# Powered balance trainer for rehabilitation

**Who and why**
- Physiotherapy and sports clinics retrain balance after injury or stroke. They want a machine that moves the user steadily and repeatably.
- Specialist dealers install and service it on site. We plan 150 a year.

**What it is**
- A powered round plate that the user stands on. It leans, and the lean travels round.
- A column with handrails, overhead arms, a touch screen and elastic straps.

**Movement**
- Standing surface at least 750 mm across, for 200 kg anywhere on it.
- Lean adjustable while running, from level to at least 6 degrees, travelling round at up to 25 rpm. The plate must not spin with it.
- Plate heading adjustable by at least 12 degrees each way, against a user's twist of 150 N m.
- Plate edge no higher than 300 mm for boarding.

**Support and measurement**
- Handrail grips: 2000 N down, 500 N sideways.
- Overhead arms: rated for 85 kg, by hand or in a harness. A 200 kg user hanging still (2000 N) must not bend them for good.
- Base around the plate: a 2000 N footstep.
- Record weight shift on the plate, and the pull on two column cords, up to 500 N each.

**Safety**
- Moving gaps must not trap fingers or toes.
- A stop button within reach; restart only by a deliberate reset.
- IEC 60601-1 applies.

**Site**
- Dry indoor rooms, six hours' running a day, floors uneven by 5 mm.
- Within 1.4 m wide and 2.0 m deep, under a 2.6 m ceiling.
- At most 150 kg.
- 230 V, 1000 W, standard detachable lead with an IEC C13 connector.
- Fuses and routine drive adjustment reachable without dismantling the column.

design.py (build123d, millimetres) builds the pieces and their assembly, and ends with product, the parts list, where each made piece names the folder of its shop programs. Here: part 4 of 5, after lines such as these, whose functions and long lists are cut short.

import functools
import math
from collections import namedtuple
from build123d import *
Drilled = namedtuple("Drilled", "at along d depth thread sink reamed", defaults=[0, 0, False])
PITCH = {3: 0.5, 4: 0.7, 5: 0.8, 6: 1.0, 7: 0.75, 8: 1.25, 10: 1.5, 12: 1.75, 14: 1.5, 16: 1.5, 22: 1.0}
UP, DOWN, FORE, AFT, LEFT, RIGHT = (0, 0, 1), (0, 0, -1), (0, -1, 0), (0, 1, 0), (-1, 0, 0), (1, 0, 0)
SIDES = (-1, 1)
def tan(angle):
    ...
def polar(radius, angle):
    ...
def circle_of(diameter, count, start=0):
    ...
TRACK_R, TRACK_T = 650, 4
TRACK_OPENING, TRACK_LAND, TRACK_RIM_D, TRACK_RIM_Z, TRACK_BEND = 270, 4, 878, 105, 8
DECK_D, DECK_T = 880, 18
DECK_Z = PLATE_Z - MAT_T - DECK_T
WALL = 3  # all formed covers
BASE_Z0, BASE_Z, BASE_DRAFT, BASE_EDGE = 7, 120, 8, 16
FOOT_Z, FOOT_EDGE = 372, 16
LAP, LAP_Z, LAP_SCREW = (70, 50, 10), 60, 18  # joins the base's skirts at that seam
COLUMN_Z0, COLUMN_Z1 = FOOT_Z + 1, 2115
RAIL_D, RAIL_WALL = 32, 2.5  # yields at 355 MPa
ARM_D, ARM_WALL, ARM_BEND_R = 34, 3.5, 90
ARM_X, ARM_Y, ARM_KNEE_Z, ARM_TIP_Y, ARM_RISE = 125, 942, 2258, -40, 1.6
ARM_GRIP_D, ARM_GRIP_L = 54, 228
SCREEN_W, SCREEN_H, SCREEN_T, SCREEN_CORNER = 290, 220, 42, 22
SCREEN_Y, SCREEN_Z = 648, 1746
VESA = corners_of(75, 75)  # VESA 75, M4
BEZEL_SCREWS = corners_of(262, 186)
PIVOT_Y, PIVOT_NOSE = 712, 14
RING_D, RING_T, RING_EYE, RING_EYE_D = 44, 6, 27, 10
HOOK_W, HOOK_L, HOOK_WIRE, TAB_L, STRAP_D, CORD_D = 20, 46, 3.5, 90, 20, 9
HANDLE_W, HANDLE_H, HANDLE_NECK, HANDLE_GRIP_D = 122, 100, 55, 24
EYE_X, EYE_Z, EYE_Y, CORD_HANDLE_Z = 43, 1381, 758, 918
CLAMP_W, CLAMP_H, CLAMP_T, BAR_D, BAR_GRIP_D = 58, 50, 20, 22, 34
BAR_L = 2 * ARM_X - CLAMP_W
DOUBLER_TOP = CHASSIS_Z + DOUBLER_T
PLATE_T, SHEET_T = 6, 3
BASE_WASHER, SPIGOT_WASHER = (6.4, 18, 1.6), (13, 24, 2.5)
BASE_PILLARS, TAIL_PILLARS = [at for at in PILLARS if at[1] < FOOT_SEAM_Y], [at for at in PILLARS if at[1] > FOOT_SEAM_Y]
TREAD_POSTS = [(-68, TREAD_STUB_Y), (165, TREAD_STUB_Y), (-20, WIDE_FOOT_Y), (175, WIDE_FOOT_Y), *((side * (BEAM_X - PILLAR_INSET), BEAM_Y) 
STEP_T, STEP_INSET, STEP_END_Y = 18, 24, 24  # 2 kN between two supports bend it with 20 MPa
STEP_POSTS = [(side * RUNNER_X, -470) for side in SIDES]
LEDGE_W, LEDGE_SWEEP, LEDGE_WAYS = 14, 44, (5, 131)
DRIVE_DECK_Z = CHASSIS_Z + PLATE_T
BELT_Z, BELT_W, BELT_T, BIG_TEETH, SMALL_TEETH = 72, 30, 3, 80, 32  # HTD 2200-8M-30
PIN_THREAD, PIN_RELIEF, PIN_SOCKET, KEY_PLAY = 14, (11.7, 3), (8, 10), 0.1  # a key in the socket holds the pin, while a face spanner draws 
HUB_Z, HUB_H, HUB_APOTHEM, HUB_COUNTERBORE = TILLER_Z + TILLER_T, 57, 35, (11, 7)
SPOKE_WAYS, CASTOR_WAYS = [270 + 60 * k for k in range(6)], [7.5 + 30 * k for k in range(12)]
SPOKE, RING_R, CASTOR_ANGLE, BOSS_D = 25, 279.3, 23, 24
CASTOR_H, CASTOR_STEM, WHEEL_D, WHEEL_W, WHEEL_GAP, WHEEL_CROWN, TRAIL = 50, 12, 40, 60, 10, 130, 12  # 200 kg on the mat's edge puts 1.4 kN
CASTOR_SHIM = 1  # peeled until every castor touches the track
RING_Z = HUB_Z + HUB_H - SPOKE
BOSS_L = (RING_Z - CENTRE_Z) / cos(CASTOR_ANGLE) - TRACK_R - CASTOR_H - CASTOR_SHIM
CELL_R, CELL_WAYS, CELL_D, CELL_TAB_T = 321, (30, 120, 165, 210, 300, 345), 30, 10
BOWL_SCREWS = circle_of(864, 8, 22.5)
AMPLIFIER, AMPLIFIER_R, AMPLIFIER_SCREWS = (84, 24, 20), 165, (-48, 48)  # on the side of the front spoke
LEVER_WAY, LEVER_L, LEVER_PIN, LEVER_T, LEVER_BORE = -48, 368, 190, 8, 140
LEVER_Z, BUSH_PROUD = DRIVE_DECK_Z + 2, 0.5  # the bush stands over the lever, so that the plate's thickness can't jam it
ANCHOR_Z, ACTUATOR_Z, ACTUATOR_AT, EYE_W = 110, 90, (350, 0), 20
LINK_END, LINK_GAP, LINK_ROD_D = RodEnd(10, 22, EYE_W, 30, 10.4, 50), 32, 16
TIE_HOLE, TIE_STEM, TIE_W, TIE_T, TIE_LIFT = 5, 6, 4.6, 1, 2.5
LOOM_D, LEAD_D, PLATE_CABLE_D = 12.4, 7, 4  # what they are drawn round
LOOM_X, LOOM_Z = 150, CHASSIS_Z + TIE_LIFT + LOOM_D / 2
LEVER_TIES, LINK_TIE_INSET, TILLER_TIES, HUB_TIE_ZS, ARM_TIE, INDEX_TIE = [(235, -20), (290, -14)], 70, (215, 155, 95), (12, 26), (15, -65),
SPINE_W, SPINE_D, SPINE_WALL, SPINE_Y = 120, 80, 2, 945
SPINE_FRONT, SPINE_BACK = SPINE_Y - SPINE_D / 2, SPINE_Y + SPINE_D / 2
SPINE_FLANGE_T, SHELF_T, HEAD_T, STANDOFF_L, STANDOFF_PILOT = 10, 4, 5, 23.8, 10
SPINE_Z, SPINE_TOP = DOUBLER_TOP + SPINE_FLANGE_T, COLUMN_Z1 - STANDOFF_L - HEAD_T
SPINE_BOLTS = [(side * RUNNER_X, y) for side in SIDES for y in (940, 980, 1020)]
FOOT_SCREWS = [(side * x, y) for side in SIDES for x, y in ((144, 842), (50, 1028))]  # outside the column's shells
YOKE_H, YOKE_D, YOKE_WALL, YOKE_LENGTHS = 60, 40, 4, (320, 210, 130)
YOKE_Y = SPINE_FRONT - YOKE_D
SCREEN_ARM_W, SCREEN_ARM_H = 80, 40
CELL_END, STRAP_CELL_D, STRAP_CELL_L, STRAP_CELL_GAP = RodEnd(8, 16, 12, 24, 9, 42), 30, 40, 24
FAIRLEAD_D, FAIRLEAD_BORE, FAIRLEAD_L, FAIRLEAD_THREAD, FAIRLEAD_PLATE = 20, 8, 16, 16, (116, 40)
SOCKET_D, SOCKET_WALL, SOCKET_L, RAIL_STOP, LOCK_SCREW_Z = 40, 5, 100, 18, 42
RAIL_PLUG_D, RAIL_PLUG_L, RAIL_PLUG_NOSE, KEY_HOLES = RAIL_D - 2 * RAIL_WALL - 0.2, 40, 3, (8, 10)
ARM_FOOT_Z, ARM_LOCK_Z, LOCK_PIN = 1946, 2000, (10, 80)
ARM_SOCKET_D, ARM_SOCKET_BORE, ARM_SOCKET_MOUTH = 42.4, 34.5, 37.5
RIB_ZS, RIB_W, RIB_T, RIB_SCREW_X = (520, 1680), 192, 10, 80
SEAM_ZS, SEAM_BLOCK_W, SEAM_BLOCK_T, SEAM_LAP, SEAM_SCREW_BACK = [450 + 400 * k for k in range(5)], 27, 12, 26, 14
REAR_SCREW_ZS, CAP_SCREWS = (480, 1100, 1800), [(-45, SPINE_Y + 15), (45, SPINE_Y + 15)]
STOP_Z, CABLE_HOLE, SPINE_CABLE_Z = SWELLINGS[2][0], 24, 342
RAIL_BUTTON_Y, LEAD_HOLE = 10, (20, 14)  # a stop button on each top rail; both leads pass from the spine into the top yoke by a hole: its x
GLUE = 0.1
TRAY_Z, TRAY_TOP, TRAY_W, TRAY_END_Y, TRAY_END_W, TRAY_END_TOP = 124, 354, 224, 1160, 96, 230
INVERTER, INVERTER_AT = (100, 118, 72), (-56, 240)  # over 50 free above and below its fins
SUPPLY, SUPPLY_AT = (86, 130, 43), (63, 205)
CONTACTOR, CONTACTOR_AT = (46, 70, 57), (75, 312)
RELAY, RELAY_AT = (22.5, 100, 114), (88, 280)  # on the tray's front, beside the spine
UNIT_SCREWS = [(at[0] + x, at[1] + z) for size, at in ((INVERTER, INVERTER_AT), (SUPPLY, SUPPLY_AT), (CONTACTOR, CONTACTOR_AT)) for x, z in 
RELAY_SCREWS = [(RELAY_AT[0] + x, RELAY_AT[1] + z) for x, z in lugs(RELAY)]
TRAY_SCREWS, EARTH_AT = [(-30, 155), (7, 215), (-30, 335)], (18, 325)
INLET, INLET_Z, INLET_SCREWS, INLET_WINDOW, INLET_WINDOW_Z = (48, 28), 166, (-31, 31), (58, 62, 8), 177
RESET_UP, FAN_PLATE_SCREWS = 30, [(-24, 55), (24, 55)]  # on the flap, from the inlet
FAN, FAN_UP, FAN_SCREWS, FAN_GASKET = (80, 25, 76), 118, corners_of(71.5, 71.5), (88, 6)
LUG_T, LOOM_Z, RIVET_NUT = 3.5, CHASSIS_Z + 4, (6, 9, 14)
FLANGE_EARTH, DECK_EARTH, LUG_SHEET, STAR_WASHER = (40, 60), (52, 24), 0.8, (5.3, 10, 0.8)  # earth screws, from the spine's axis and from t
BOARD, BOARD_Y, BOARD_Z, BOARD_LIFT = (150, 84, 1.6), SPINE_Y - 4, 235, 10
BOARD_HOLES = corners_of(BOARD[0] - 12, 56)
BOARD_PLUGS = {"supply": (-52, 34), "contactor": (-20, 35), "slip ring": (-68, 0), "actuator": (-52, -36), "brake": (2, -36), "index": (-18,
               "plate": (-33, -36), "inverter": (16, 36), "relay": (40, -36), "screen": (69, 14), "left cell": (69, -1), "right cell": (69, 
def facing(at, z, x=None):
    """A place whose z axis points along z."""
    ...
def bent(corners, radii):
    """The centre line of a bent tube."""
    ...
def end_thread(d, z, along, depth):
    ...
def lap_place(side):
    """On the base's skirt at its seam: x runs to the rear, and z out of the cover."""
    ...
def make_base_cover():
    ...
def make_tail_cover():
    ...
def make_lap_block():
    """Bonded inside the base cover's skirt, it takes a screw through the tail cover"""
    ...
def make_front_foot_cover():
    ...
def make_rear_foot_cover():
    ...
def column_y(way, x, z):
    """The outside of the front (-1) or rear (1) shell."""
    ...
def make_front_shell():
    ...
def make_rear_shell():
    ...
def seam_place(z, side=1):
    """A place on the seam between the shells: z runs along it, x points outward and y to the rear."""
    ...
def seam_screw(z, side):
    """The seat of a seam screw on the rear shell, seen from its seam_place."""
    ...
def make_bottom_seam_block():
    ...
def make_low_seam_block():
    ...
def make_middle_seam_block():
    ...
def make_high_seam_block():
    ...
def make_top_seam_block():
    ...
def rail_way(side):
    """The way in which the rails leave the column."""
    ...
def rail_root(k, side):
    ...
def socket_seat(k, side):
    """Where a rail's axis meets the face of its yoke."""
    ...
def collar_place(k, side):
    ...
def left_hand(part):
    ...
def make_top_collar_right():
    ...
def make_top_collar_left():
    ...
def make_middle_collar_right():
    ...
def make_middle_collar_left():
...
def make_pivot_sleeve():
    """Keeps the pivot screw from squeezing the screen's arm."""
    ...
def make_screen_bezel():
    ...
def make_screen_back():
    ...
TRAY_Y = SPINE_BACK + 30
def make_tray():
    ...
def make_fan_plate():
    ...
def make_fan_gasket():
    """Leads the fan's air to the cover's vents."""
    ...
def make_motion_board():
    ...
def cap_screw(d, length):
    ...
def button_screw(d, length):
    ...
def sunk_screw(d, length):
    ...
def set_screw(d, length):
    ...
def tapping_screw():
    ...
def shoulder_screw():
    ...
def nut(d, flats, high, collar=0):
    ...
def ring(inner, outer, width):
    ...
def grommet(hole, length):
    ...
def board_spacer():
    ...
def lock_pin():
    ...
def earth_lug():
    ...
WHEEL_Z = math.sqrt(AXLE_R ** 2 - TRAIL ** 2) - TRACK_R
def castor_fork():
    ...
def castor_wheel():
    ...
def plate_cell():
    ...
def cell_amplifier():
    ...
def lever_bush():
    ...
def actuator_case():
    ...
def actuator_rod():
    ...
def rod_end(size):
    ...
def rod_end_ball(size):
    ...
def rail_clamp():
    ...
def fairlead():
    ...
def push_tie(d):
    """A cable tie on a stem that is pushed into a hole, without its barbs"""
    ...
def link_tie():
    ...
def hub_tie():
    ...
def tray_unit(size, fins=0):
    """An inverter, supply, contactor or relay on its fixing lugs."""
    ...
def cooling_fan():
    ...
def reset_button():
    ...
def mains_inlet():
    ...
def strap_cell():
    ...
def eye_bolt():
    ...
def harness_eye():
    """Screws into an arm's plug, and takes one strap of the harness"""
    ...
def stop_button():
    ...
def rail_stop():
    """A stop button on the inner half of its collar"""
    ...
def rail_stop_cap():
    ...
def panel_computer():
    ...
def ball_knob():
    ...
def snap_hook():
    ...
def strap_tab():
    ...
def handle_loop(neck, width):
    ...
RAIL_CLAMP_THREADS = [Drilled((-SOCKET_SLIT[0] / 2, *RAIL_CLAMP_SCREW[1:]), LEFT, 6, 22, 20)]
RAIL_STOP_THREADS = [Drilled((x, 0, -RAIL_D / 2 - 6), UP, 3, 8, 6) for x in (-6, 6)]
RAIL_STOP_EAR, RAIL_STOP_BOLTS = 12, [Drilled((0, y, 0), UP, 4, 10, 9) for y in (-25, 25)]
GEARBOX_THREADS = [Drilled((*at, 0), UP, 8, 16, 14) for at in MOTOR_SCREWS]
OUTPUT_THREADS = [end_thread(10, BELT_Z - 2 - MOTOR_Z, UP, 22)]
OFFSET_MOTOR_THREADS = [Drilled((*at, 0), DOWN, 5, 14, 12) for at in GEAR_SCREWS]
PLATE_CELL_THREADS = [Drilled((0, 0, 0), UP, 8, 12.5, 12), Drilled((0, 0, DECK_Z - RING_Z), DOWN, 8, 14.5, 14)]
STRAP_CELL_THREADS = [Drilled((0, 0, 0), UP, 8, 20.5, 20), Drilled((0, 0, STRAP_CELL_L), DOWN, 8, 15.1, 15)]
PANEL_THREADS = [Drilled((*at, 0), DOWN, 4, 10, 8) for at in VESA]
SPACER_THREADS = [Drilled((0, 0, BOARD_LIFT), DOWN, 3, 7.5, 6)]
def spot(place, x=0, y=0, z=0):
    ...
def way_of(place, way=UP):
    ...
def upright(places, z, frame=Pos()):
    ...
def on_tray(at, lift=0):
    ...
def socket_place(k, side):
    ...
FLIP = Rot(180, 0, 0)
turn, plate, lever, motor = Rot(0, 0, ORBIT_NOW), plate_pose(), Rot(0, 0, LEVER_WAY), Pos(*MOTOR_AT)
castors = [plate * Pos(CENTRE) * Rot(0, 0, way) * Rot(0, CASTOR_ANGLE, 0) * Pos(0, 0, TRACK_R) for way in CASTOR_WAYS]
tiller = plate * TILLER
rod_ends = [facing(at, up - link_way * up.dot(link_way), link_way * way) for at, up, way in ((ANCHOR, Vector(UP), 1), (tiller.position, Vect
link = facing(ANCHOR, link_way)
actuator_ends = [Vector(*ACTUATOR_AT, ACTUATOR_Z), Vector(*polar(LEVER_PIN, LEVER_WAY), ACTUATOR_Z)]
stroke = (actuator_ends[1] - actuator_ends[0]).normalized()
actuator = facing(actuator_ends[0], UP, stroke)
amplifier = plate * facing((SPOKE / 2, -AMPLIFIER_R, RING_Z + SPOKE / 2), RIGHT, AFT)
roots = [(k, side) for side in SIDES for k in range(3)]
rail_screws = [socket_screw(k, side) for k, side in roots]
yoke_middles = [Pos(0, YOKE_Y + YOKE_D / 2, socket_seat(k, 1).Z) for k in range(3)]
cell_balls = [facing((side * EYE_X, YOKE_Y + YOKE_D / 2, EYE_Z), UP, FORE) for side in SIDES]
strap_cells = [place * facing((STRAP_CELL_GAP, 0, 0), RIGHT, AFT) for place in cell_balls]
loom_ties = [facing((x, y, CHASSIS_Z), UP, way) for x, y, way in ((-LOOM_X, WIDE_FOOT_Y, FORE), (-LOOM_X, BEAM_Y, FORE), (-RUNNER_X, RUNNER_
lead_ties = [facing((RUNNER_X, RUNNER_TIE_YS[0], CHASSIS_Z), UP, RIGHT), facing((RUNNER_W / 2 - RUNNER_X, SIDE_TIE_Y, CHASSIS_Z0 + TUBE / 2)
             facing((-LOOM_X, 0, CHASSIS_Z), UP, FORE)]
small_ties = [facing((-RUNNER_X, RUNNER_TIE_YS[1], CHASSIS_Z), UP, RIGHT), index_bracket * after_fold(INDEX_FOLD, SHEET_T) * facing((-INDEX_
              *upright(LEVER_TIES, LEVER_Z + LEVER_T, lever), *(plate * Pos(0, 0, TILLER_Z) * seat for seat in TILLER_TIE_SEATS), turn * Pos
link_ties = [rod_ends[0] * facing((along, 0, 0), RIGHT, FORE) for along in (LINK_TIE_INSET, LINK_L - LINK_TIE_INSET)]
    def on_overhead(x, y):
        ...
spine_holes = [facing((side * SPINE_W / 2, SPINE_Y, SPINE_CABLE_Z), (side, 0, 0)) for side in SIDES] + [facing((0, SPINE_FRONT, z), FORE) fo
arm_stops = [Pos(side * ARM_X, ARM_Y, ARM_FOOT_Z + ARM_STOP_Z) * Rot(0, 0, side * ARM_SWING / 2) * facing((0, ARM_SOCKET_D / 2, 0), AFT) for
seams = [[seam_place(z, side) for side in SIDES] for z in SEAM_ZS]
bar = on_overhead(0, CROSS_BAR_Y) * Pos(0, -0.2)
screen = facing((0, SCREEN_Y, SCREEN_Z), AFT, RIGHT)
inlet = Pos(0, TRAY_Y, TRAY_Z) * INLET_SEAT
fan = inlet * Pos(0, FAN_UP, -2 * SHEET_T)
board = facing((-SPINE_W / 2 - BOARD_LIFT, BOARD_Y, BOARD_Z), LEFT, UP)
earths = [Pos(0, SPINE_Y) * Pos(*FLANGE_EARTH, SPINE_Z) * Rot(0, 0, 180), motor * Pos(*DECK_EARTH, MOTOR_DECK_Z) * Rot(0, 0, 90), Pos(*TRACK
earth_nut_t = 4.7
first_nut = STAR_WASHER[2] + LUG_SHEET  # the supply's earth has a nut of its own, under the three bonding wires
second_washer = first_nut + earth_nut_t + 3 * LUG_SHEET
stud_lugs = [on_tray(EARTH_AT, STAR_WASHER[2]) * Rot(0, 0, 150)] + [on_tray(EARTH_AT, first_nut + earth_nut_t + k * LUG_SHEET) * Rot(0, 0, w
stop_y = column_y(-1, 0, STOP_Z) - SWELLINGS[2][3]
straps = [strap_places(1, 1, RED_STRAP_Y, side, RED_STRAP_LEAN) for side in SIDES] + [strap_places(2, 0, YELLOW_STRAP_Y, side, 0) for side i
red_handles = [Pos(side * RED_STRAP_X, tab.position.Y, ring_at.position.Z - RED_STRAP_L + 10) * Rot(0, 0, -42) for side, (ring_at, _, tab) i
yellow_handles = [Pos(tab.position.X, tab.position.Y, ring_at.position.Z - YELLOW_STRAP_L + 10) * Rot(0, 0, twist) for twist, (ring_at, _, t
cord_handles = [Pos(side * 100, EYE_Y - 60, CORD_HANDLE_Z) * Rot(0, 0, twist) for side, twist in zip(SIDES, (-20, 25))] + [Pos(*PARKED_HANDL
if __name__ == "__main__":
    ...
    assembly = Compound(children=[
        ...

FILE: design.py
        *[plate * Rot(0, 0, way) * facing((HUB_APOTHEM, 0, RING_Z + SPOKE / 2), RIGHT, AFT) * make_spoke() for way in SPOKE_WAYS],  # Spoke
        plate * Pos(0, 0, RING_Z + SPOKE / 2) * Rot(0, 0, SPOKE_WAYS[0]) * make_carrier_ring(),  # Carrier ring-1
        *[place * Pos(0, 0, CASTOR_H + CASTOR_SHIM + BOSS_L) * Rot(0, 180, 0) * make_castor_boss() for place in castors],  # Castor boss
        *[place * Pos(0, 0, CASTOR_H) * ring(10.5, BOSS_D, CASTOR_SHIM) for place in castors],  # Castor shim
        *[place * Rot(0, 0, 90) * castor_fork() for place in castors],  # Castor fork
        *[place * facing((-WHEEL_W / 2, TRAIL, WHEEL_Z), RIGHT) * castor_wheel() for place in castors],  # Castor wheel
        *[plate * Rot(0, 0, way) * Pos(CELL_R, 0, RING_Z - CELL_TAB_T) * make_cell_tab() for way in CELL_WAYS],  # Cell tab
        *[place * plate_cell() for place in upright(CELLS, RING_Z, plate)],  # Plate load cell
        *[place * FLIP * button_screw(8, 20) for place in upright(CELLS, RING_Z - CELL_TAB_T, plate)],  # Cell screw
        plate * Pos(0, 0, DECK_Z) * make_standing_plate(),  # Standing plate-1
        *[place * sunk_screw(8, 30) for place in upright(CELLS, DECK_Z + DECK_T - 0.04, plate)],  # Plate screw
        amplifier * cell_amplifier(),  # Cell amplifier-1
        *[amplifier * Pos(x, 0, LUG_T) * tapping_screw() for x in AMPLIFIER_SCREWS],  # Amplifier screw
        plate * make_bowl(),  # Bowl-1
        *[place * FLIP * tapping_screw() for place in upright(BOWL_SCREWS, DECK_Z - WALL, plate)],  # Bowl screw
        plate * make_rim(),  # Rim-1
        plate * Pos(0, 0, DECK_Z + DECK_T) * make_mat(),  # Mat-1

        Pos(0, 0, DRIVE_DECK_Z) * lever_bush(),  # Lever bush-1
        lever * Pos(0, 0, LEVER_Z) * make_swing_lever(),  # Swing lever-1
        lever * Pos(LEVER_L, 0, LEVER_Z) * make_anchor_boss(),  # Anchor boss-1
        *[place * make_pin_boss() for place in [lever * Pos(LEVER_PIN, 0, LEVER_Z)] + [ball * Pos(0, 0, -CELL_END.ball_width / 2 - PIN_BOSS_L) for ball in cell_balls]],  # Pin boss
        actuator * actuator_case(),  # Actuator case-1
        facing(actuator_ends[1], UP, stroke) * actuator_rod(),  # Actuator rod-1
        *[Pos(end) * Pos(0, 0, -EYE_W / 2) * shoulder_screw() for end in actuator_ends],  # Shoulder screw
        link * Pos(0, 0, LINK_GAP) * make_link_rod(),  # Link rod-1
        *[link * Pos(0, 0, z) * nut(10, 16, 5) for z in (LINK_GAP - 5, LINK_L - LINK_GAP)],  # Link nut
        *[place * rod_end(LINK_END) for place in rod_ends],  # Rod end
        *[place * rod_end_ball(LINK_END) for place in (Pos(ANCHOR), tiller)],  # Rod end ball
        Pos(ANCHOR) * Pos(0, 0, EYE_W / 2) * button_screw(10, 35),  # Anchor screw-1
        tiller * Pos(0, 0, -EYE_W / 2) * FLIP * button_screw(10, 30),  # Tiller screw-1
        *[place * push_tie(LOOM_D) for place in loom_ties],  # Loom tie
        *[place * push_tie(LEAD_D) for place in lead_ties],  # Lead tie
        *[place * push_tie(PLATE_CABLE_D) for place in small_ties],  # Small tie
        *[place * link_tie() for place in link_ties],  # Link tie
        *[plate * Pos(0, 0, HUB_Z + z) * hub_tie() for z in HUB_TIE_ZS],  # Hub tie

        Pos(0, SPINE_Y, SPINE_Z) * make_spine(),  # Spine-1
        *[place * grommet(CABLE_HOLE, 5) for place in spine_holes],  # Spine grommet
        Pos(0, SPINE_Y, DOUBLER_TOP) * make_spine_flange(),  # Spine flange-1
        *[place * cap_screw(12, 35) for place in upright(SPINE_BOLTS, SPINE_Z)],  # Spine bolt
        Pos(0, SPINE_Y, FOOT_Z - WALL - SHELF_T) * make_foot_shelf(),  # Foot shelf-1
        yoke_middles[0] * facing((-YOKE_LENGTHS[0] / 2, 0, 0), RIGHT, UP) * make_top_yoke(),  # Top yoke-1
        yoke_middles[1] * facing((-YOKE_LENGTHS[1] / 2, 0, 0), RIGHT, UP) * make_middle_yoke(),  # Middle yoke-1
        yoke_middles[2] * facing((-YOKE_LENGTHS[2] / 2, 0, 0), RIGHT, UP) * make_low_yoke(),  # Low yoke-1
        *[yoke_middles[k] * facing((side * YOKE_LENGTHS[k] / 2, 0, 0), (side, 0, 0), UP) * make_yoke_cap() for k, side in roots],  # Yoke cap
        *[yoke_middles[k] * facing((side * SPINE_W / 2, YOKE_D / 2, 0), (side, 0, 0), AFT) * make_yoke_cheek() for k, side in roots],  # Yoke cheek
        *[socket_place(k, side) * make_rail_socket() for k, side in roots],  # Rail socket
        facing((0, SPINE_FRONT, SCREEN_Z), FORE, RIGHT) * make_screen_arm(),  # Screen arm-1
        Pos(0, SPINE_Y, ARM_FOOT_Z - HEAD_T) * make_socket_plate(),  # Socket plate-1
        Pos(0, SPINE_Y, SPINE_TOP) * make_head_plate(),  # Head plate-1
        Pos(-ARM_X, ARM_Y, ARM_FOOT_Z) * make_arm_socket_left(),  # Arm socket left-1
        Pos(ARM_X, ARM_Y, ARM_FOOT_Z) * make_arm_socket_right(),  # Arm socket right-1
        *[place * Pos(0, 0, SOCKET_D / 2) * nut(8, 13, 6.8) for place in rail_screws],  # Weld nut
        *[facing((0, SPINE_FRONT, z), FORE, RIGHT) * make_shell_bar() for z in RIB_ZS],  # Shell bar
        *[place * Pos(0, 0, -SPINE_WALL) * make_standoff() for place in [facing((0, SPINE_BACK, z), AFT) for z in REAR_SCREW_ZS] + upright(CAP_SCREWS, SPINE_TOP + HEAD_T)],  # Standoff
        yoke_middles[2] * facing((0, YOKE_D / 2, (YOKE_H + SPOKE) / 2), FORE, RIGHT) * make_cord_strut(),  # Cord strut-1
        facing((0, SPINE_FRONT - CORD_STRUT.length, EYE_Z), FORE, RIGHT) * make_fairlead_plate(),  # Fairlead plate-1
        *[facing((side * EYE_X, EYE_Y + FAIRLEAD_L, EYE_Z), FORE, RIGHT) * fairlead() for side in SIDES],  # Fairlead
        *[place * rod_end_ball(CELL_END) for place in cell_balls],  # Cell rod end ball
        *[place * rod_end(CELL_END) for place in cell_balls],  # Cell rod end
        *[place * Pos(0, 0, CELL_END.ball_width / 2) * cap_screw(8, 25) for place in cell_balls],  # Cell anchor screw
        *[place * strap_cell() for place in strap_cells],  # Strap load cell
        *[place * Pos(0, 0, STRAP_CELL_L) * eye_bolt() for place in strap_cells],  # Eye bolt

        Pos(0, TRAY_Y, TRAY_Z) * make_tray(),  # Tray-1
        *[on_tray(at, -SHEET_T) * FLIP * ring(*RIVET_NUT) for at in TRAY_SCREWS],  # Rivet nut
        *[on_tray(at) * button_screw(6, 16) for at in TRAY_SCREWS],  # Tray screw
        on_tray(INVERTER_AT) * tray_unit(INVERTER, 10),  # Inverter-1
        on_tray(SUPPLY_AT) * tray_unit(SUPPLY),  # Power supply-1
        on_tray(CONTACTOR_AT) * tray_unit(CONTACTOR),  # Contactor-1
        on_tray(RELAY_AT, -SHEET_T) * FLIP * tray_unit(RELAY),  # Safety relay-1
        *[on_tray(at, LUG_T) * button_screw(3, 6) for at in UNIT_SCREWS],  # Unit screw
        *[on_tray(at, -SHEET_T - LUG_T) * FLIP * button_screw(3, 6) for at in RELAY_SCREWS],  # Unit screw
        *[place * board_spacer() for place in upright(BOARD_HOLES, -BOARD_LIFT, board)],  # Board spacer
        board * make_motion_board(),  # Motion board-1
        *[place * button_screw(3, 6) for place in upright(BOARD_HOLES, BOARD[2], board)],  # Board screw
        on_tray(EARTH_AT, -SHEET_T) * ring(0, 5, 20),  # Earth stud-1
        *[on_tray(EARTH_AT, lift) * ring(*STAR_WASHER) for lift in (0, second_washer)],  # Earth washer
        *[on_tray(EARTH_AT, lift) * nut(5, 8, earth_nut_t) for lift in (first_nut, second_washer + STAR_WASHER[2])],  # Earth nut
        *[place * earth_lug() for place in earths + stud_lugs],  # Earth lug
        *[place * Pos(0, 0, LUG_SHEET) * button_screw(5, 8) for place in earths],  # Earth screw
        inlet * Pos(0, RESET_UP) * reset_button(),  # Reset button-1
        inlet * Pos(0, RESET_UP) * nut(7, 10, 2),  # Reset button nut-1
        fan * make_fan_plate(),  # Fan plate-1
        fan * Pos(0, 0, SHEET_T) * make_fan_gasket(),  # Fan gasket-1
        fan * FLIP * cooling_fan(),  # Fan-1
        *[place * button_screw(4, 30) for place in upright(FAN_SCREWS, FAN[1], fan * FLIP)],  # Fan screw
        *[place * button_screw(4, 8) for place in upright(FAN_PLATE_SCREWS, 0, inlet)],  # Fan plate screw
        inlet * mains_inlet(),  # Mains inlet-1
        *[inlet * Pos(x, 0, 3) * button_screw(3, 6) for x in INLET_SCREWS],  # Inlet screw

        *[place * ring(*SPIGOT_WASHER) for place in upright(BASE_PILLARS, TRACK_RIM_Z - SPIGOT_WASHER[2])],  # Spigot washer
        Pos(0, 0, TRACK_RIM_Z) * make_tread_board(),  # Tread board-1
        Pos(0, 0, BASE_Z - WALL - STEP_T) * make_step_board(),  # Step board-1
        *[Pos(0, 0, TRACK_RIM_Z + TRACK_T) * Rot(0, 0, way) * make_ledge_strip() for way in LEDGE_WAYS],  # Ledge strip
        *[place * sunk_screw(8, 25) for place in upright(TREAD_POSTS + STEP_POSTS, BASE_Z - WALL - 0.04)],  # Tread screw
        Pos() * make_base_cover(),  # Base cover-1
        *[lap_place(side) * Pos(0, 0, -WALL - GLUE - LAP[2]) * make_lap_block() for side in SIDES],  # Lap block
        Pos() * make_tail_cover(),  # Tail cover-1
        *[lap_place(side) * Pos(LAP_SCREW, 0) * tapping_screw() for side in SIDES],  # Lap screw
        *[place * ring(*BASE_WASHER) for place in upright(BASE_PILLARS + TAIL_PILLARS, BASE_Z)],  # Base washer
        *[place * button_screw(6, 16) for place in upright(BASE_PILLARS + TAIL_PILLARS, BASE_Z + BASE_WASHER[2])],  # Base screw
        Pos() * make_front_foot_cover(),  # Front foot cover-1
        Pos() * make_rear_foot_cover(),  # Rear foot cover-1
        *[place * button_screw(5, 8) for place in upright(FOOT_SCREWS, FOOT_Z)],  # Foot cover screw
        Pos() * make_front_shell(),  # Front shell-1
        Pos(0, SPINE_FRONT - SHEET_T, RIB_ZS[0] - RIB_T / 2) * make_low_shell_rib(),  # Low shell rib-1
        Pos(0, SPINE_FRONT - SHEET_T, RIB_ZS[1] - RIB_T / 2) * make_high_shell_rib(),  # High shell rib-1
        *[facing((side * RIB_SCREW_X, SPINE_FRONT, z), AFT) * tapping_screw() for z in RIB_ZS for side in SIDES],  # Rib screw
        facing((0, stop_y, STOP_Z), FORE) * stop_button(),  # Stop button-1
        facing((0, stop_y + 5.8, STOP_Z), AFT) * ring(22, 27, 6),  # Stop button nut-1
        Pos() * make_rear_shell(),  # Rear shell-1
        *[facing((0, column_y(1, 0, z), z), AFT) * button_screw(5, 12) for z in REAR_SCREW_ZS],  # Rear shell screw
        *[place * Pos(0, 0, -SEAM_BLOCK_T / 2) * make_bottom_seam_block() for place in seams[0]],  # Bottom seam block
        *[place * Pos(0, 0, -SEAM_BLOCK_T / 2) * make_low_seam_block() for place in seams[1]],  # Low seam block
        *[place * Pos(0, 0, -SEAM_BLOCK_T / 2) * make_middle_seam_block() for place in seams[2]],  # Middle seam block
        *[place * Pos(0, 0, -SEAM_BLOCK_T / 2) * make_high_seam_block() for place in seams[3]],  # High seam block
        *[place * Pos(0, 0, -SEAM_BLOCK_T / 2) * make_top_seam_block() for place in seams[4]],  # Top seam block
        *[seam_place(z, side) * seam_screw(z, side) * tapping_screw() for z in SEAM_ZS for side in SIDES],  # Seam screw
        Pos(0, SPINE_Y, COLUMN_Z1) * make_top_cap(),  # Top cap-1
        *[place * button_screw(5, 12) for place in upright(CAP_SCREWS, COLUMN_Z1 + WALL)],  # Top cap screw
        collar_place(0, -1) * make_top_collar_left(),  # Top collar left-1
        collar_place(1, -1) * make_middle_collar_left(),  # Middle collar left-1
        collar_place(2, -1) * make_low_collar_left(),  # Low collar left-1
        collar_place(0, 1) * make_top_collar_right(),  # Top collar right-1
        collar_place(1, 1) * make_middle_collar_right(),  # Middle collar right-1
        collar_place(2, 1) * make_low_collar_right(),  # Low collar right-1

        screen * make_screen_bezel(),  # Screen bezel-1
        screen * Pos(0, 0, BEZEL_T) * panel_computer(),  # Touch screen-1
        screen * Pos(0, 0, BEZEL_T) * make_screen_back(),  # Screen back-1
        screen * Pos(0, 0, SCREEN_T) * make_screen_bracket(),  # Screen bracket-1
        screen * Pos(0, 0, SCREEN_T + SHEET_T) * grommet(SCREEN_CABLE_HOLE, 5),  # Screen grommet-1
        *[place * tapping_screw() for place in upright(BEZEL_SCREWS, SCREEN_T, screen)],  # Bezel screw
        *[place * button_screw(4, 12) for place in upright(VESA, SCREEN_T + SHEET_T, screen)],  # VESA screw
        *[facing((side * SCREEN_ARM_W / 2, PIVOT_Y, SCREEN_Z), (side, 0, 0)) * ring(8.4, 16, WASHER_T) for side in SIDES],  # Friction washer
        facing((-PIVOT_SLEEVE_L / 2, PIVOT_Y, SCREEN_Z), RIGHT) * make_pivot_sleeve(),  # Pivot sleeve-1
        facing((-EAR_X - SHEET_T, PIVOT_Y, SCREEN_Z), LEFT) * cap_screw(8, 100),  # Pivot screw-1
        facing((EAR_X + SHEET_T, PIVOT_Y, SCREEN_Z), RIGHT) * nut(8, 13, 6.8, 2.4),  # Pivot nut-1

        Pos() * make_upper_rail_left(),  # Upper rail left-1
        Pos() * make_upper_rail_right(),  # Upper rail right-1
        Pos() * make_lower_rail_left(),  # Lower rail left-1
        Pos() * make_lower_rail_right(),  # Lower rail right-1
        Pos() * upper_grip(-1),  # Upper grip left-1
        Pos() * upper_grip(1),  # Upper grip right-1
        Pos() * lower_grip(-1),  # Lower grip left-1
        Pos() * lower_grip(1),  # Lower grip right-1
        Pos() * left_hand(junction_wrap()),  # Junction wrap left-1
        Pos() * junction_wrap(),  # Junction wrap right-1
        *[rail_stop_place(side) * rail_stop_cap() for side in SIDES],  # Rail stop cap
        *[rail_stop_place(side) * Pos(0, hole.at[1], -RAIL_STOP_EAR) * FLIP * button_screw(4, 20) for side in SIDES for hole in RAIL_STOP_BOLTS],  # Rail stop bolt
        *[rail_stop_place(side) * rail_stop() for side in SIDES],  # Rail stop
        *[rail_stop_place(side) * facing(hole.at, DOWN) * set_screw(3, 6) for side in SIDES for hole in RAIL_STOP_THREADS],  # Rail stop screw
        *[facing(rail_root(k, side), rail_way(side)) * make_cone() for k, side in roots],  # Cone
        *[facing(rail_corners(k, side)[0], rail_way(side)) * Pos(0, 0, -RAIL_PLUG_NOSE) * make_rail_plug() for k, side in roots],  # Rail plug
        *[place * Pos(0, 0, RAIL_PLUG_D / 2 + 16) * set_screw(8, 16) for place in rail_screws],  # Rail lock screw
        *[clamp_place(k, side) * rail_clamp() for k, side in roots],  # Rail clamp
        *[clamp_screw(k, side) * cap_screw(6, 20) for k, side in roots],  # Rail clamp screw
        *[place * make_strap_ring() for place, _, _ in straps],  # Strap ring
        *[place * facing((-RAIL_D / 2 - 6, 0, RING_T / 2), LEFT) * set_screw(3, 6) for place, _, _ in straps],  # Ring screw
        *[place * snap_hook() for _, place, _ in straps],  # Snap hook
        *[place * Pos(-HOOK_W / 2, 0, HOOK_W - HOOK_L) * ring(0, 1.5, HOOK_L - HOOK_W) for _, place, _ in straps],  # Hook gate
        *[place * strap_tab() for _, _, place in straps[:2]],  # Red strap tab
        *[place * strap_tab() for _, _, place in straps[2:]],  # Yellow strap tab
        *[place * handle_loop(HANDLE_NECK, STRAP_D) for place in red_handles],  # Red handle
        *[place * handle_loop(HANDLE_NECK, STRAP_D) for place in yellow_handles],  # Yellow handle
        *[place * handle_loop(HANDLE_NECK / 2, 12) for place in cord_handles],  # Cord handle
        *[place * facing((-46, 0, 0), RIGHT) * sleeve(HANDLE_GRIP_D, 8, 92, 4) for place in red_handles + yellow_handles + cord_handles],  # Handle grip

        Pos(-ARM_X, ARM_Y, ARM_FOOT_Z) * make_overhead_arm_left(),  # Overhead arm left-1
        Pos(ARM_X, ARM_Y, ARM_FOOT_Z) * make_overhead_arm_right(),  # Overhead arm right-1
        *[on_overhead(side * ARM_X, ARM_TIP_Y) * Pos(0, 0, -20) * make_arm_plug() for side in SIDES],  # Arm plug
        *[on_overhead(side * ARM_X, ARM_TIP_Y) * Pos(0, 0, 4) * harness_eye() for side in SIDES],  # Harness eye
        *[on_overhead(side * ARM_X, ARM_TIP_Y) * Pos(0, 0, 2 - ARM_GRIP_L) * sleeve(ARM_GRIP_D, ARM_D, ARM_GRIP_L, 7) for side in SIDES],  # Arm grip
        *[place * cap_screw(10, 55) for place in arm_stops],  # Arm stop screw
        *[place * Pos(0, 0, -ARM_SOCKET_D) * FLIP * nut(10, 16, 8.4, 3) for place in arm_stops],  # Arm stop nut
        *[facing((side * (ARM_X - ARM_SOCKET_D / 2), ARM_Y, ARM_LOCK_Z), (side, 0, 0)) * lock_pin() for side in SIDES],  # Arm lock pin
        bar * facing((-BAR_L / 2, 0, 0), RIGHT) * make_cross_bar(),  # Cross bar-1
        bar * facing((-BAR_L / 2, 0, 0), RIGHT) * sleeve(BAR_GRIP_D, BAR_D - 0.6, BAR_L, 3),  # Bar grip-1
        *[bar * Pos(side * ARM_X, 0, -CLAMP_T / 2) * make_bar_clamp() for side in SIDES],  # Bar clamp
        *[bar * facing((side * (BAR_L / 2 + 10), 0, 0), (side, 0, 0)) * set_screw(8, 25) for side in SIDES],  # Bar stud
        *[bar * facing((side * (ARM_X + ARM_D / 2), 0, 0), (side, 0, 0)) * ball_knob() for side in SIDES],  # Ball knob
    ])

    def every(name, count, first=1):
        return [f"{name}-{k}" for k in range(first, first + count)]

    def one(*names):
        return [f"{name}-1" for name in names]

    def made(material, finish, *names, **more):
        return {name: {"folder": name.lower().replace(" ", "_"), "material": material, "finish": finish, **more} for name in names}

    def standard(size, *names, **more):
        return {name: {"bought": size, **more} for name in names}

    def unit(name, material, finish, grams, **more):
        return {"bought": name, "material": material, "finish": finish, "grams": grams, **more}

    def female(holes):
        return [{"male": False, "d": h.d, "pitch": PITCH[h.d], "from": list(h.at), "to": list(Vector(h.at) + Vector(h.along) * h.thread)} for h in holes]

    def male(d, start, end, way=UP):
        return [{"male": True, "d": d, "pitch": PITCH[d], "from": list(Vector(way) * start), "to": list(Vector(way) * end)}]

    def joined(how, others, *copies):
        """Each of the copies to one other, or in turn to a list of others."""
        return [[copy, others if isinstance(others, str) else others[k], how] for k, copy in enumerate(copies)]

    def put(copies, way=None, travel=60, **more):
        return {"put": [copies] if isinstance(copies, str) else copies, **({"from": list(way), "travel": travel} if way else {}), **more}

    def group(name, *steps):
        return {"group": name, "steps": list(steps)}

    def cable(d, *runs, finish="black rubber", bend=0):
        """Runs are (body, place, corners in that place's coordinates); each corner is rounded."""
        corners = [(body, Vector(*spot(place, *point))) for body, place, *some in runs for point in some]
        legs = [b[1] - a[1] for a, b in zip(corners, corners[1:])]
        points = [(*corners[0], legs[0])]
        for k, ((body, at), before, after) in enumerate(zip(corners[1:], legs, legs[1:])):
            back = min(max(bend, 4 * d) * tan(before.get_angle(after) / 2) + d / 2, before.length / (2.04 if k else 1.05), after.length / (1.05 if after is legs[-1] else 2.04))
            points += [(body, at - before.normalized() * back, before), (body, at + after.normalized() * back, after)]
        return {"d": d, "finish": finish, "through": [[body, list(at), list(way.normalized())] for body, at, way in points + [(*corners[-1], legs[-1])]]}

    def fixed(*points):
        return "frame", Pos(), *points

    def on_unit(at, *points):
        return "frame", on_tray(at), *points

    def plug(name, lead):
        return "frame", board * Pos(*BOARD_PLUGS[name], BOARD[2]), (0, 0, 0), (0, 0, lead)

    def relay_side(side, y, z):
        return RELAY_AT[0] + side * RELAY[0] / 2, y, z

    def tied(place, d, across=0, up=0, reach=20, body="frame"):
        """Straight through a tie that is drawn round d."""
        return body, place * Pos(0, across, TIE_LIFT + d / 2 + up), (-reach, 0, 0), (reach, 0, 0)

    def down_the_base(name, k, across, up):
        """From a plug down beside the spine, and forward in the loom, left of the belt."""
        _, place, _, top = lead = plug(name, 36 + 7 * k)
        x, y, _ = spot(place, *top)
        return lead, fixed((x, y, LOOM_Z)), *(tied(place, LOOM_D, across, up) for place in loom_ties[:2])

    def up_the_spine(x, k, height):
        """Into the spine's side, up inside it and out of its front."""
        dx, (dy, dz) = (0, 0, -5, 5)[k], circle_of(11, 4)[k]
        y, z = SPINE_Y + dy, SPINE_CABLE_Z + dz
        return fixed((x, y, z), (dx, y, z), (dx, y, height), (dx, SPINE_FRONT - 25, height))

    def rail_stop_lead(side):
        """From the relay up inside the spine, through the top yoke, and inside the rail to its stop button."""
        x, y, low, seat = LEAD_HOLE[0], SPINE_Y - 6 * side, SPINE_CABLE_Z - 3.5, socket_seat(0, side)
        high, sweep_arc = seat.Z - 3 * side, bent(*upper_rail_line(side))[1]
        return cable(3, fixed(relay_side(0, y, RELAY_AT[1] + RELAY[1] / 2 - 11), relay_side(0, y, low), (x, y, low), (x, y, high), (x, YOKE_Y + 24, high),
                              (seat.X, YOKE_Y + 24, seat.Z), seat, *(sweep_arc @ (k / 4) for k in range(5))),
                     ("frame", rail_stop_place(side), (0, 0, 0), (0, 0, 26)), finish="yellow plastic")

    def bonding(n, x, *points):
        """From the earth stud down the tray and through its floor."""
        return cable(3, ("frame", stud_lugs[n], (16, 0, 2.2), (24, 0, 2.2)), fixed((x, 998, 276), (x, 998, 175), (x, 1016, 145), (x, 1016, 100), *points),
                     ("frame", earths[n - 1], (36, 0, 2.2), (16, 0, 2.2)), finish=EARTH)

    def cell_lead(k, way):
        """From a load cell over the carrier's ring, and round on the spokes to the amplifier."""
        z, span = RING_Z + SPOKE + 1.6, (SPOKE_WAYS[0] + 25 - way + 180) % 360 - 180
        steps, x = round(abs(span) / 30), 10 * k - 36
        return cable(3, ("plate", plate, (*polar(CELL_R - CELL_D / 2, way), z), *((*polar(254 - 4 * k, way + span * i / max(steps, 1)), z) for i in range(steps + 1))),
                     ("plate", amplifier, (x, 0, 60 + 4 * k), (x, 0, AMPLIFIER[2])), finish=GREY)

    def pushed_in(name, places, *numbers):
        return [put(f"{name}-{n}", way_of(places[n - 1]), 12) for n in numbers]

    def earthed(n):
        return put(f"Earth lug-{n}", UP), put(f"Earth screw-{n}", UP)

    def rail_steps(side, hand, n):
        """The clamps go on slack, and are drawn up through the key holes once the rail is home."""
        upper, lower, way = f"Upper rail {hand}-1", f"Lower rail {hand}-1", rail_way(side)
        return [*(step for k, m in enumerate(range(3 * n - 2, 3 * n + 1)) for step in (
                    group(f"clamp {m}", put(f"Rail clamp-{m}"), put(f"Rail clamp screw-{m}", way_of(clamp_screw(k, side)))), put(f"@clamp {m}", way, 100))),
                put([f"{height} collar {hand}-1" for height in ("Top", "Middle", "Low")], way, 200),
                group(f"{hand} rail tubes", put(upper), put(lower, (0, -1, -1))),
                group(f"{hand} rail", put(f"@{hand} rail tubes"), put(f"Strap ring-{n}", along=upper),
                      put(f"Upper grip {hand}-1", along=upper), put(f"Lower grip {hand}-1", along=lower), put(f"Strap ring-{n + 2}", -way, 520),
                      put(f"Junction wrap {hand}-1", in_place="wound"),
                      *(put(f"Ring screw-{k}", way_of(straps[k - 1][0], LEFT), 20) for k in (n, n + 2)), put(f"Rail stop-{n}", way_of(rail_stop_place(side))),
                      *(put(copies, way_of(rail_stop_place(side), DOWN)) for copies in (f"Rail stop cap-{n}", every("Rail stop bolt", 2, 2 * n - 1))),
                      put(every("Rail stop screw", 2, 2 * n - 1), way_of(rail_stop_place(side), DOWN), 20), put(every("Cone", 3, 3 * n - 2), -way, 400),
                      put(every("Rail plug", 3, 3 * n - 2), -way)),
                put(f"@{hand} rail", way, 250),
                put(every("Rail lock screw", 3, 3 * n - 2), way_of(rail_screws[3 * n - 3]), 150)]

    STEEL, S355, STAINLESS, ALUMINIUM = "mild steel S235", "structural steel S355", "stainless steel 304", "aluminium 6061-T6"
    SILVER, CHARCOAL, BLACK, GREY, EARTH = "#8e9198 paint", "#2e3033 plastic", "#1b1b1d plastic", "grey plastic", "#8fae2a plastic"
    ORBIT_MOTOR = "worm gearmotor size 050, 20:1, induction motor 230 V three-phase 550 W 1400 rpm, with 24 V spring brake and encoder"
    OFFSET_MOTOR = "worm gear motor, DC motor 24 V 90 W input, 180 rpm 2.4 N m, with 24 V spring brake and encoder"
    STOP_BUTTON, RESET_BUTTON = "latching stop button 22 mm, 2 NC, 24 V", "panel push button 7 mm, 1 NO, 24 V"
    RAIL_BUTTON = "compact latching stop button, 2 NC, 24 V, in an aluminium housing with split collar for a 32 mm tube"
    ACTUATOR = "linear actuator 24 V DC 40 W, 1500 N, 100 mm stroke, 10 mm/s, with potentiometer and end switches"
    LEAD_SCREW, SLIP_RING = "ball screw 12 x 4 with machined ends, collars and flanged nut", "capsule slip ring 22 mm, 2 x 10 A and 8 x 2 A"
    BIG_PULLEY, SMALL_PULLEY = (f"flanged timing pulley {teeth}-8M-30 with taper bush {bush}" for teeth, bush in ((BIG_TEETH, 2012), (SMALL_TEETH, 1610)))
    ORBIT_BEARING, SWIVEL, ROD_END = "ball bearing 6208-2RS C3", "spherical plain bearing GE20 UK", "rod end M10, wide angle, male"
    SCREW_BEARING, CELL_ROD_END = "angular contact ball bearing 7200-B-2RS", "rod end M8, PTFE lined, male"
    CASTOR, STRAP = "low twin-wheel swivel castor 40 x 25, crowned cast polyurethane treads, M10 stem, 180 kg", "elastic exercise strap with snap hook and handle"
    runners, cones, sockets, rails = every("Runner", 2), every("Cone", 6), every("Rail socket", 6), [f"{rail} rail {hand}-1" for hand in ("left", "right") for rail in ("Upper", "Upper", "Lower")]
    collars = [f"{height} collar {hand}-1" for hand in ("left", "right") for height in ("Top", "Middle", "Low")]
    yokes, ribs, arm_sockets = one("Top yoke", "Middle yoke", "Low yoke"), one("Low shell rib", "High shell rib"), one("Arm socket left", "Arm socket right")
    tabs, handles = every("Red strap tab", 2) + every("Yellow strap tab", 2), every("Red handle", 2) + every("Yellow handle", 2) + every("Cord handle", 3)
    arms, arm_pins = one("Overhead arm left", "Overhead arm right"), every("Block dowel", 2) + every("Diamond pin", 2)
    beams = [["Front beam-1", f"Long outrigger-{n}", f"Short outrigger-{n}"] for n in (1, 2)]
    seam_blocks = [f"{height} seam block-{n}" for n in (1, 2) for height in ("Bottom", "Low", "Middle", "High", "Top")]

    product = {
        "name": "Motorised balance trainer with orbiting plate",
        "yearly": 150,
        "pieces": {
            **made(STEEL, "black paint", "Front beam", "Long outrigger", "Short outrigger", "Foot tube", "Cross tie", "Pillar", "Thread sleeve", "Post", "Actuator post",
                   "Centre deck", "Motor deck", "Motor post", "Index bracket", "Hub", "Castor boss", "Swing lever", "Anchor boss",
                   "Pin boss", "Foot shelf", "Screen arm", "Socket plate", "Head plate", "Shell bar", "Standoff", "Screen bracket"),
            **made(S355, "black paint", "Runner", "Spine", "Spine flange", "Rail socket", "Arm socket left", "Arm socket right", "Spoke", "Carrier ring", "Cell tab",
                   "Runner doubler", "Top yoke", "Middle yoke", "Low yoke", "Yoke cap", "Yoke cheek", "Cord strut", "Fairlead plate"),
            **made(STEEL, "zinc steel", "Inner spacer", "Outer spacer", "Motor plate", "Tray", "Fan plate", "Pivot sleeve"),
            **made(S355, "zinc steel", "Tiller"), **made(S355, "chrome", "Arm plug", "Upper rail left", "Upper rail right", "Lower rail left", "Lower rail right"),
            **made("alloy steel 42CrMo4", "chrome", "Overhead arm left", "Overhead arm right"),
            **made("steel C45", "zinc steel", "Bearing housing", "Orbit shaft", "Centre post"),
            **made(STAINLESS, "polished stainless steel", "Track"),
            **made(ALUMINIUM, "aluminium", "Arm plate", "End block", "Carriage", "Rail plug", "Link rod", "Cross bar", "Bar clamp"),
            **made("aluminium 5052-H32", "aluminium", "Belly pan"),
            **made(ALUMINIUM, "black anodised aluminium", "Strap ring"),
            **made("foam", "black rubber", "Fan gasket"),
            **made("rubber", "black rubber", "Buffer", "Ledge strip"),
            **made("rubber", "#47454a rubber", "Mat"),
            **made("plywood", "plywood", "Standing plate", "Tread board", "Step board"),
            **made("ABS", CHARCOAL, "Base cover", "Tail cover", "Lap block", "Rim", "Low shell rib", "High shell rib"), **made("ABS V0", CHARCOAL, "Front foot cover", "Rear foot cover"),
            **made("ABS", CHARCOAL, *(name[:-2] for name in seam_blocks)),
            **made("ABS", BLACK, "Bowl", "Screen back"),
            **made("ABS", SILVER, "Front shell", "Rear shell", "Top cap"),
            **made("resin", SILVER, *(name[:-2] for name in collars)),
            **made("PA12", BLACK, "Screen bezel", "Slip ring stay"),
            **made("TPU", BLACK, "Cone"),
            **made("FR4", "green", "Motion board"),
            **made("steel C45", "steel", "Centre pin", threads=male(PIN_THREAD, CENTRE_PIN_L, PIN_SHOULDER + PIN_RELIEF[1])),
            **made("steel C45", "zinc steel", "Spring cap", threads=female([end_thread(PIN_THREAD, 0, UP, SPRING_CAP_L)])),
            **standard("ISO7380 M3x25", "Switch screw"), **standard("ISO4762 M6x20", "Housing screw", "Rail clamp screw"), **standard("ISO4762 M6x55", "Block screw"),
            **standard("ISO4762 M10x55", "Arm stop screw"), **standard("ISO4762 M12x35", "Spine bolt"), **standard("ISO10642 M8x30", "Plate screw", finish="zinc steel"), **standard("ISO10642 M8x25", "Tread screw"),
            **standard("ISO7380 M3x6", "Board screw", "Inlet screw", "Unit screw"), **standard("ISO7380 M5x8", "Earth screw"), **standard("ISO7380 M4x12", "Lead nut screw", "VESA screw"),
            **standard("ISO7380 M5x12", "Rear shell screw", "Top cap screw", finish="blackened steel"), **standard("ISO7380 M5x8", "Foot cover screw", finish="blackened steel"),
            **standard("ISO7380 M5x25", "Offset motor screw"), **standard("ISO7380 M6x16", "Tray screw"), **standard("ISO7380 M6x16", "Base screw", finish="blackened steel"),
            **standard("ISO7380 M8x16", "Gearbox screw", "Track screw"), **standard("ISO7380 M8x25", "Arm plate screw"), **standard("ISO4017 M8x45", "Jack screw"),
            **standard("ISO7380 M4x30", "Fan screw"), **standard("ISO7380 M4x20", "Rail stop bolt"), **standard("ISO7380 M4x8", "Fan plate screw", "Pan screw", "Stay screw"), **standard("ISO4762 M6x80", "Hub screw"),
            **standard("ISO2338 6x16", "Block dowel"), **standard("ISO2338 8x32", "Hub dowel"), **standard("ISO7089 M12", "Spigot washer"),
            **standard("ISO7380 M8x20", "Motor plate screw", "Cell screw"), **standard("ISO4762 M8x100", "Pivot screw"),
            **standard("ISO4762 M8x25", "Cell anchor screw"), **standard("ISO7380 M10x35", "Anchor screw"), **standard("ISO7380 M10x30", "Tiller screw"),
            **standard("ISO4026 M3x6", "Ring screw", "Rail stop screw"), **standard("ISO4026 M8x16", "Rail lock screw"), **standard("ISO4026 M8x25", "Bar stud"),
            **standard("TAPPING 3.5x16", "Amplifier screw", "Bowl screw", "Rib screw", "Seam screw", "Lap screw", "Bezel screw"),
            **standard("ISO4035 M10", "Link nut"), **standard("ISO4032 M5", "Earth nut"), **standard("ISO4032 M8", "Weld nut"),
            **standard("ISO7040 M10", "Arm stop nut"), **standard("ISO7040 M8", "Pivot nut"), **standard("NYLON M8", "Friction washer"),
            **standard("STUD M5x20", "Earth stud"),
            "Board spacer": unit("hexagon spacer M3 x 10, male and female", "brass", "brass", 2, threads=female(SPACER_THREADS) + male(3, 0, -6)),
            "Screw bearing outer": unit(SCREW_BEARING, "steel", "steel", 22), "Screw bearing inner": unit(SCREW_BEARING, "steel", "steel", 10),
            "Castor shim": unit("laminated peel shim 10.5 x 24 x 2", "stainless steel", "stainless steel", 3),
            "Diamond pin": unit("shouldered diamond locating pin, hardened and ground, head 5.96 x 9, shank 4 r6 x 8", "steel", "steel", 2),
            "Bearing shim": unit("shim ring DIN 988 10 x 16 x 0.5", "steel", "steel", 0.5),
            "Centre spring": unit("die spring ISO 10243 red 40 x 20, free length 76, 219 N/mm", "spring steel", "#b02020 paint", 270),
            "Thrust bearing": unit("needle thrust bearing AXK 2035 with two AS 2035 washers", "steel", "steel", 15),
            "Pin bush": unit("wrapped PTFE-lined plain bush 20 x 23 x 15", "steel", "tin", 11),
            "Earth washer": unit("serrated lock washer DIN 6798 A M5", "spring steel", "zinc steel", 0.3),
            "Base washer": unit("wide washer ISO 7093 M6", "steel", "blackened steel", 3),
            "Rail clamp": unit("one-piece slit clamp collar 40 x 60 x 15, M6", "aluminium", "aluminium", 60, threads=female(RAIL_CLAMP_THREADS)),
            **{f"{name} tie": unit("push-mount cable tie 4.6 wide for a 5 mm hole", "PA6", "black plastic", 1) for name in ("Loom", "Lead", "Small")},
            **{f"{name} tie": unit("cable tie 4.6 wide", "PA6", "black plastic", 1, flexible=True) for name in ("Link", "Hub")},
            "Rivet nut": unit("flush knurled rivet nut M6 x 14", "steel", "zinc steel", 3, threads=female([Drilled((0, 0, 0), UP, 6, 14, 14)])),  # without its set bulge
            "Earth lug": unit("toothed ring terminal M5, 1.5 mm2", "brass", "tin", 1),
            "Arm lock pin": unit("ball lock pin 10 x 80, hardened stainless, with button head", "stainless steel", "blackened steel", 65),  # without its two balls
            "Harness eye": unit("swivel eye bolt M8, grade 8, 300 kg in every direction", "steel", "zinc steel", 55, threads=male(8, 0, -12)),
            **{f"{name} grommet": unit(f"rubber cable grommet for a {hole} mm hole", "rubber", "black rubber", 1)
               for name, hole in (("Spine", CABLE_HOLE), ("Screen", SCREEN_CABLE_HOLE))},
            "Levelling foot": unit("levelling foot M10, 48 mm, with hexagon socket and locking patch on its stem", "steel", "zinc steel", 70, threads=male(10, 5, 35)),
            "Orbit bearing outer": unit(ORBIT_BEARING, "steel", "steel", 250), "Orbit bearing inner": unit(ORBIT_BEARING, "steel", "steel", 120),
            "Housing circlip": unit("circlip DIN 472 80 x 2.5", "spring steel", "blackened steel", 22, flexible=True),
            "Shaft circlip": unit("circlip DIN 471 40 x 1.75", "spring steel", "blackened steel", 6, flexible=True),
            "Shaft key": unit("parallel key DIN 6885 A 12 x 8 x 28", "steel", "steel", 19), "Small key": unit("parallel key DIN 6885 A 8 x 7 x 20", "steel", "steel", 8),
            "Big pulley": unit(BIG_PULLEY, "aluminium", "aluminium", 1150), "Big taper bush": unit(BIG_PULLEY, "steel", "blackened steel", 570),
            "Small pulley": unit(SMALL_PULLEY, "steel", "blackened steel", 660), "Small taper bush": unit(SMALL_PULLEY, "steel", "blackened steel", 360),
            "Belt": unit("high-torque timing belt 2200-8M-30, aramid cord, 2100 N working pull", "rubber", "black rubber", 350),
            "Slip ring stator": unit(SLIP_RING, "ABS", "black plastic", 15), "Slip ring rotor": unit(SLIP_RING, "ABS", "black plastic", 30),
            "Orbit gearmotor": unit(ORBIT_MOTOR, "aluminium", "#35588a paint", 11000, threads=female(GEARBOX_THREADS)),
            "Orbit gearmotor output": unit(ORBIT_MOTOR, "steel", "steel", 690, threads=female(OUTPUT_THREADS)),
            "Offset gearmotor": unit(OFFSET_MOTOR, "aluminium", "dark grey paint", 1300, threads=female(OFFSET_MOTOR_THREADS)),
            "Offset gearmotor output": unit(OFFSET_MOTOR, "steel", "steel", 48),
            "Guide rod": unit("hardened and ground shaft 16 h6 x 173", "steel", "chrome", 270),
            "Guide bush": unit("sintered bronze bush 16 x 20 x 20", "sintered bronze", "bronze", 15),
            "Lead screw": unit(LEAD_SCREW, "steel", "steel", 165), "Lead nut": unit(LEAD_SCREW, "steel", "steel", 95),
            "Swivel race": unit(SWIVEL, "steel", "steel", 32), "Swivel ball": unit(SWIVEL, "steel", "chrome", 34),
            "Proximity switch": unit("inductive proximity switch 24 V NPN, 4 mm on all metals, block 28 x 16 x 10", "PBT-GF30", "yellow plastic", 12),
            "Castor fork": unit(CASTOR, "steel", "zinc steel", 150, threads=male(10, CASTOR_H, CASTOR_H + CASTOR_STEM)), "Castor wheel": unit(CASTOR, "PA6", "#b5651d plastic", 160),
            "Plate load cell": unit("load cell 5 kN, M8 both ends", "aluminium", "aluminium", 60, threads=female(PLATE_CELL_THREADS)),
            "Strap load cell": unit("in-line load cell 1 kN with amplifier, M8 both ends", "aluminium", "aluminium", 75, threads=female(STRAP_CELL_THREADS)),
            "Cell amplifier": unit("six-channel load cell amplifier 24 V 1 W, RS-485, with M8 plug", "ABS", "grey plastic", 60),
            "Lever bush": unit("flanged polymer plain bearing 135 x 140 x 10.5", "PA6", "#d9c9a0 plastic", 22),
            "Actuator case": unit(ACTUATOR, "aluminium", "aluminium", 800), "Actuator rod": unit(ACTUATOR, "steel", "chrome", 200),
            "Shoulder screw": unit("shoulder screw ISO 7379 10 x 20, M8", "steel", "blackened steel", 26, threads=male(8, 0, -13)),
            "Rod end": unit(ROD_END, "steel", "zinc steel", 50, threads=male(10, 18, LINK_END.length, RIGHT)), "Rod end ball": unit(ROD_END, "steel", "chrome", 30),
            "Cell rod end": unit(CELL_ROD_END, "steel", "zinc steel", 30, threads=male(8, 17, CELL_END.length, RIGHT)), "Cell rod end ball": unit(CELL_ROD_END, "steel", "chrome", 10),
            "Fairlead": unit("screw-in rope fairlead M16 x 1.5, bore 8, hard anodised", "aluminium", "black anodised aluminium", 14, threads=male(FAIRLEAD_THREAD, 0, -PLATE_T - 1)),
            "Eye bolt": unit("eye bolt DIN 580 M8", "steel", "blackened steel", 45, threads=male(8, 0, -13)),
            "Inverter": unit("frequency inverter 230 V 750 W with two-channel safe torque off", "aluminium", "dark grey plastic", 750),
            "Power supply": unit("enclosed medical power supply 230 V to 24 V 300 W", "aluminium", "aluminium", 560),
            "Contactor": unit("contactor 4-pole 9 A with mirror contact, coil 24 V", "PA6", "grey plastic", 220),
            "Safety relay": unit("two-channel safety relay 24 V 2 W, 3 NO, monitored reset", "PA6", "yellow plastic", 190),
            "Fan": unit("fan 80 x 25, 24 V 3.6 W", "PBT-GF30", "black plastic", 90),
            "Mains inlet": unit("IEC 60320 C14 inlet 230 V with switch, filter and 10 A fuses", "PA6", "black plastic", 85),
            "Stop button": unit(STOP_BUTTON, "PA6", "#5a1216 plastic", 40, threads=male(22, 0, -45)),
            "Stop button nut": unit(STOP_BUTTON, "PA6", "black plastic", 2, threads=female([Drilled((0, 0, 0), UP, 22, 6, 6)])),
            "Rail stop": unit(RAIL_BUTTON, "aluminium", "#5a1216 plastic", 65, threads=female(RAIL_STOP_BOLTS)),
            "Rail stop cap": unit(RAIL_BUTTON, "aluminium", "black anodised aluminium", 35, threads=female(RAIL_STOP_THREADS)),
            "Reset button": unit(RESET_BUTTON, "PA6", "blue plastic", 3, threads=male(7, 3, -SHEET_T)),
            "Reset button nut": unit(RESET_BUTTON, "brass", "tin", 0.5, threads=female([Drilled((0, 0, 0), UP, 7, 2, 2)])),
            "Touch screen": unit("panel computer 24 V 15 W with 10.4 inch touch screen, VESA 75", "aluminium", "#7f9fd8 plastic", 1300, threads=female(PANEL_THREADS)),
            "Ball knob": unit("ball knob 30 with stud M8 x 18", "steel", "black plastic", 32, threads=male(8, 18, 0)),
            **{f"{rail} grip {hand}": unit("foam grip hose 32 x 42", "foam", "#2a2a2e rubber", 35) for rail in ("Upper", "Lower") for hand in ("left", "right")},
            **{f"Junction wrap {hand}": unit("self-adhesive foam grip tape 30 x 2, wound with half overlap", "foam", "#2a2a2e rubber", 10) for hand in ("left", "right")},
            "Arm grip": unit("foam grip 34 x 54 x 228", "foam", "black rubber", 45), "Bar grip": unit("foam grip 22 x 34 x 192", "foam", "black rubber", 15),
            "Snap hook": unit(STRAP, "steel", "blackened steel", 7), "Hook gate": unit(STRAP, "spring steel", "blackened steel", 0.4, flexible=True),
            "Red strap tab": unit(STRAP, "fabric", "#c0202a fabric", 25), "Yellow strap tab": unit(STRAP, "fabric", "#c8bc32 fabric", 25),
            "Red handle": unit(STRAP, "fabric", "#c0202a fabric", 60), "Yellow handle": unit(STRAP, "fabric", "#c8bc32 fabric", 60),
            "Cord handle": unit(STRAP, "fabric", "black fabric", 45), "Handle grip": unit(STRAP, "foam", "black rubber", 10),
        },
        "bodies": {
            "frame": runners,
            "turning arm": one("Orbit shaft", "Shaft key", "Big pulley", "Big taper bush", "Shaft circlip", "Slip ring rotor", "Arm plate", "Offset gearmotor") + ["Small tie-8"]
            + every("Orbit bearing inner", 2) + every("Arm plate screw", 6) + every("End block", 2) + every("Block screw", 6) + every("Guide rod", 2) + every("Buffer", 4)
            + every("Screw bearing outer", 2) + every("Offset motor screw", 4) + every("Proximity switch", 2) + every("Switch screw", 4) + every("Inner spacer", 2) + arm_pins,
            "motor shaft": one("Orbit gearmotor output", "Small key", "Small pulley", "Small taper bush"),
            "lead screw": one("Lead screw", "Bearing shim", "Offset gearmotor output") + every("Screw bearing inner", 2),
            "carriage": one("Carriage", "Lead nut", "Swivel race") + every("Guide bush", 4) + every("Lead nut screw", 2),
            "swivel ball": one("Swivel ball", "Centre pin", "Spring cap"),
            "plate": one("Centre post", "Tiller", "Hub", "Thrust bearing", "Centre spring", "Carrier ring", "Standing plate", "Cell amplifier", "Bowl", "Rim", "Mat", "Tiller screw") + every("Small tie", 3, 5) + every("Hub tie", 2)
            + ["Rod end ball-2"] + every("Pin bush", 2) + every("Hub dowel", 2) + every("Amplifier screw", 2) + every("Bowl screw", 8)
            + [copy for name in ("Castor boss", "Castor shim", "Castor fork", "Castor wheel") for copy in every(name, 12)]
            + [copy for name in ("Hub screw", "Spoke", "Cell tab", "Plate load cell", "Cell screw", "Plate screw") for copy in every(name, 6)],
            "swing lever": one("Swing lever", "Lever bush", "Anchor boss", "Pin boss", "Anchor screw", "Rod end ball") + ["Shoulder screw-2"] + every("Small tie", 2, 3),
            "actuator": one("Actuator case"),
            "actuator rod": one("Actuator rod"),
            "link": one("Link rod") + every("Link nut", 2) + every("Rod end", 2) + every("Link tie", 2),
            **{f"{hand} cell": [f"Cell rod end-{n}", f"Strap load cell-{n}", f"Eye bolt-{n}"] for n, hand in ((1, "left"), (2, "right"))},
            "screen": one("Screen bracket", "Screen grommet", "Screen bezel", "Touch screen", "Screen back") + every("Bezel screw", 4) + every("VESA screw", 4),
            **{f"{hand} arm": [arms[n - 1], f"Arm plug-{n}", f"Harness eye-{n}", f"Arm grip-{n}"] for n, hand in ((1, "left"), (2, "right"))},
            "left lock pin": ["Arm lock pin-1"], "right lock pin": ["Arm lock pin-2"],
            "cross bar": one("Cross bar", "Bar grip") + every("Bar clamp", 2) + every("Bar stud", 2),
            "left ball knob": ["Ball knob-1"], "right ball knob": ["Ball knob-2"],
            **{f"handle {k + 1}": [handle, f"Handle grip-{k + 1}"] for k, handle in enumerate(handles)},
        },
        # Screws in the drives, the carrier, the load cells, the rail sockets and the cross bar go in with medium threadlocker, which is not listed as a join
        # Screws that bear on plastic take 1 N m, which presses the ABS with 20 MPa.
        "joins": [
            # MIG welds of the chassis, the carrier, the swing lever and the spine
            *joined("weld", "Front beam-1", *runners, *every("Cross tie", 2, 4)),
            *(join for runner in runners for join in joined("weld", runner, *every("Cross tie", 3), "Centre deck-1")),
            *joined("weld", runners * 2 + ["Runner doubler-2"], *every("Runner doubler", 4), "Motor deck-1"),
            *joined("weld", runners * 2 + runners[1:], *every("Long outrigger", 2), *every("Short outrigger", 2), "Cross tie-6"),
            *joined("weld", [tube for n in (1, 2) for tube in (f"Long outrigger-{n}", f"Runner-{n}")], *every("Foot tube", 4)),
            *joined("weld", [tube for n in (1, 2) for tube in (*beams[n - 1][:2], *every("Foot tube", 2, 2 * n - 1), f"Runner-{n}")], *every("Pillar", 10)),
            *joined("weld", sorted(runners * 3), *every("Thread sleeve", 6)),
            *joined("weld", beams[0] + beams[1] + one("Motor deck") * 3, *every("Post", 6), *every("Motor post", 3)),
            *joined("weld", every("Long outrigger", 2), "Index bracket-1", "Actuator post-1"),
            *joined("weld", ["Runner-1", "Cross tie-6", "Cross tie-2", "Foot tube-4"] + every("Short outrigger", 2) + every("Cross tie", 2, 4), *every("Post", 8, 7)),
            *joined("weld", "Hub-1", *every("Spoke", 6)),
            *joined("weld", "Carrier ring-1", *every("Spoke", 6), *every("Castor boss", 12), *every("Cell tab", 6)),
            *joined("weld", "Swing lever-1", "Anchor boss-1", "Pin boss-1"),
            *joined("weld", "Spine-1", *one("Spine flange", "Foot shelf", "Screen arm", "Socket plate", "Head plate"), *yokes, *every("Shell bar", 2), *every("Standoff", 3)),
            *joined("weld", yokes * 6, *sockets, *every("Yoke cap", 6), *every("Yoke cheek", 6)),
            *joined("weld", "Spine-1", *every("Yoke cheek", 6), "Cord strut-1"),
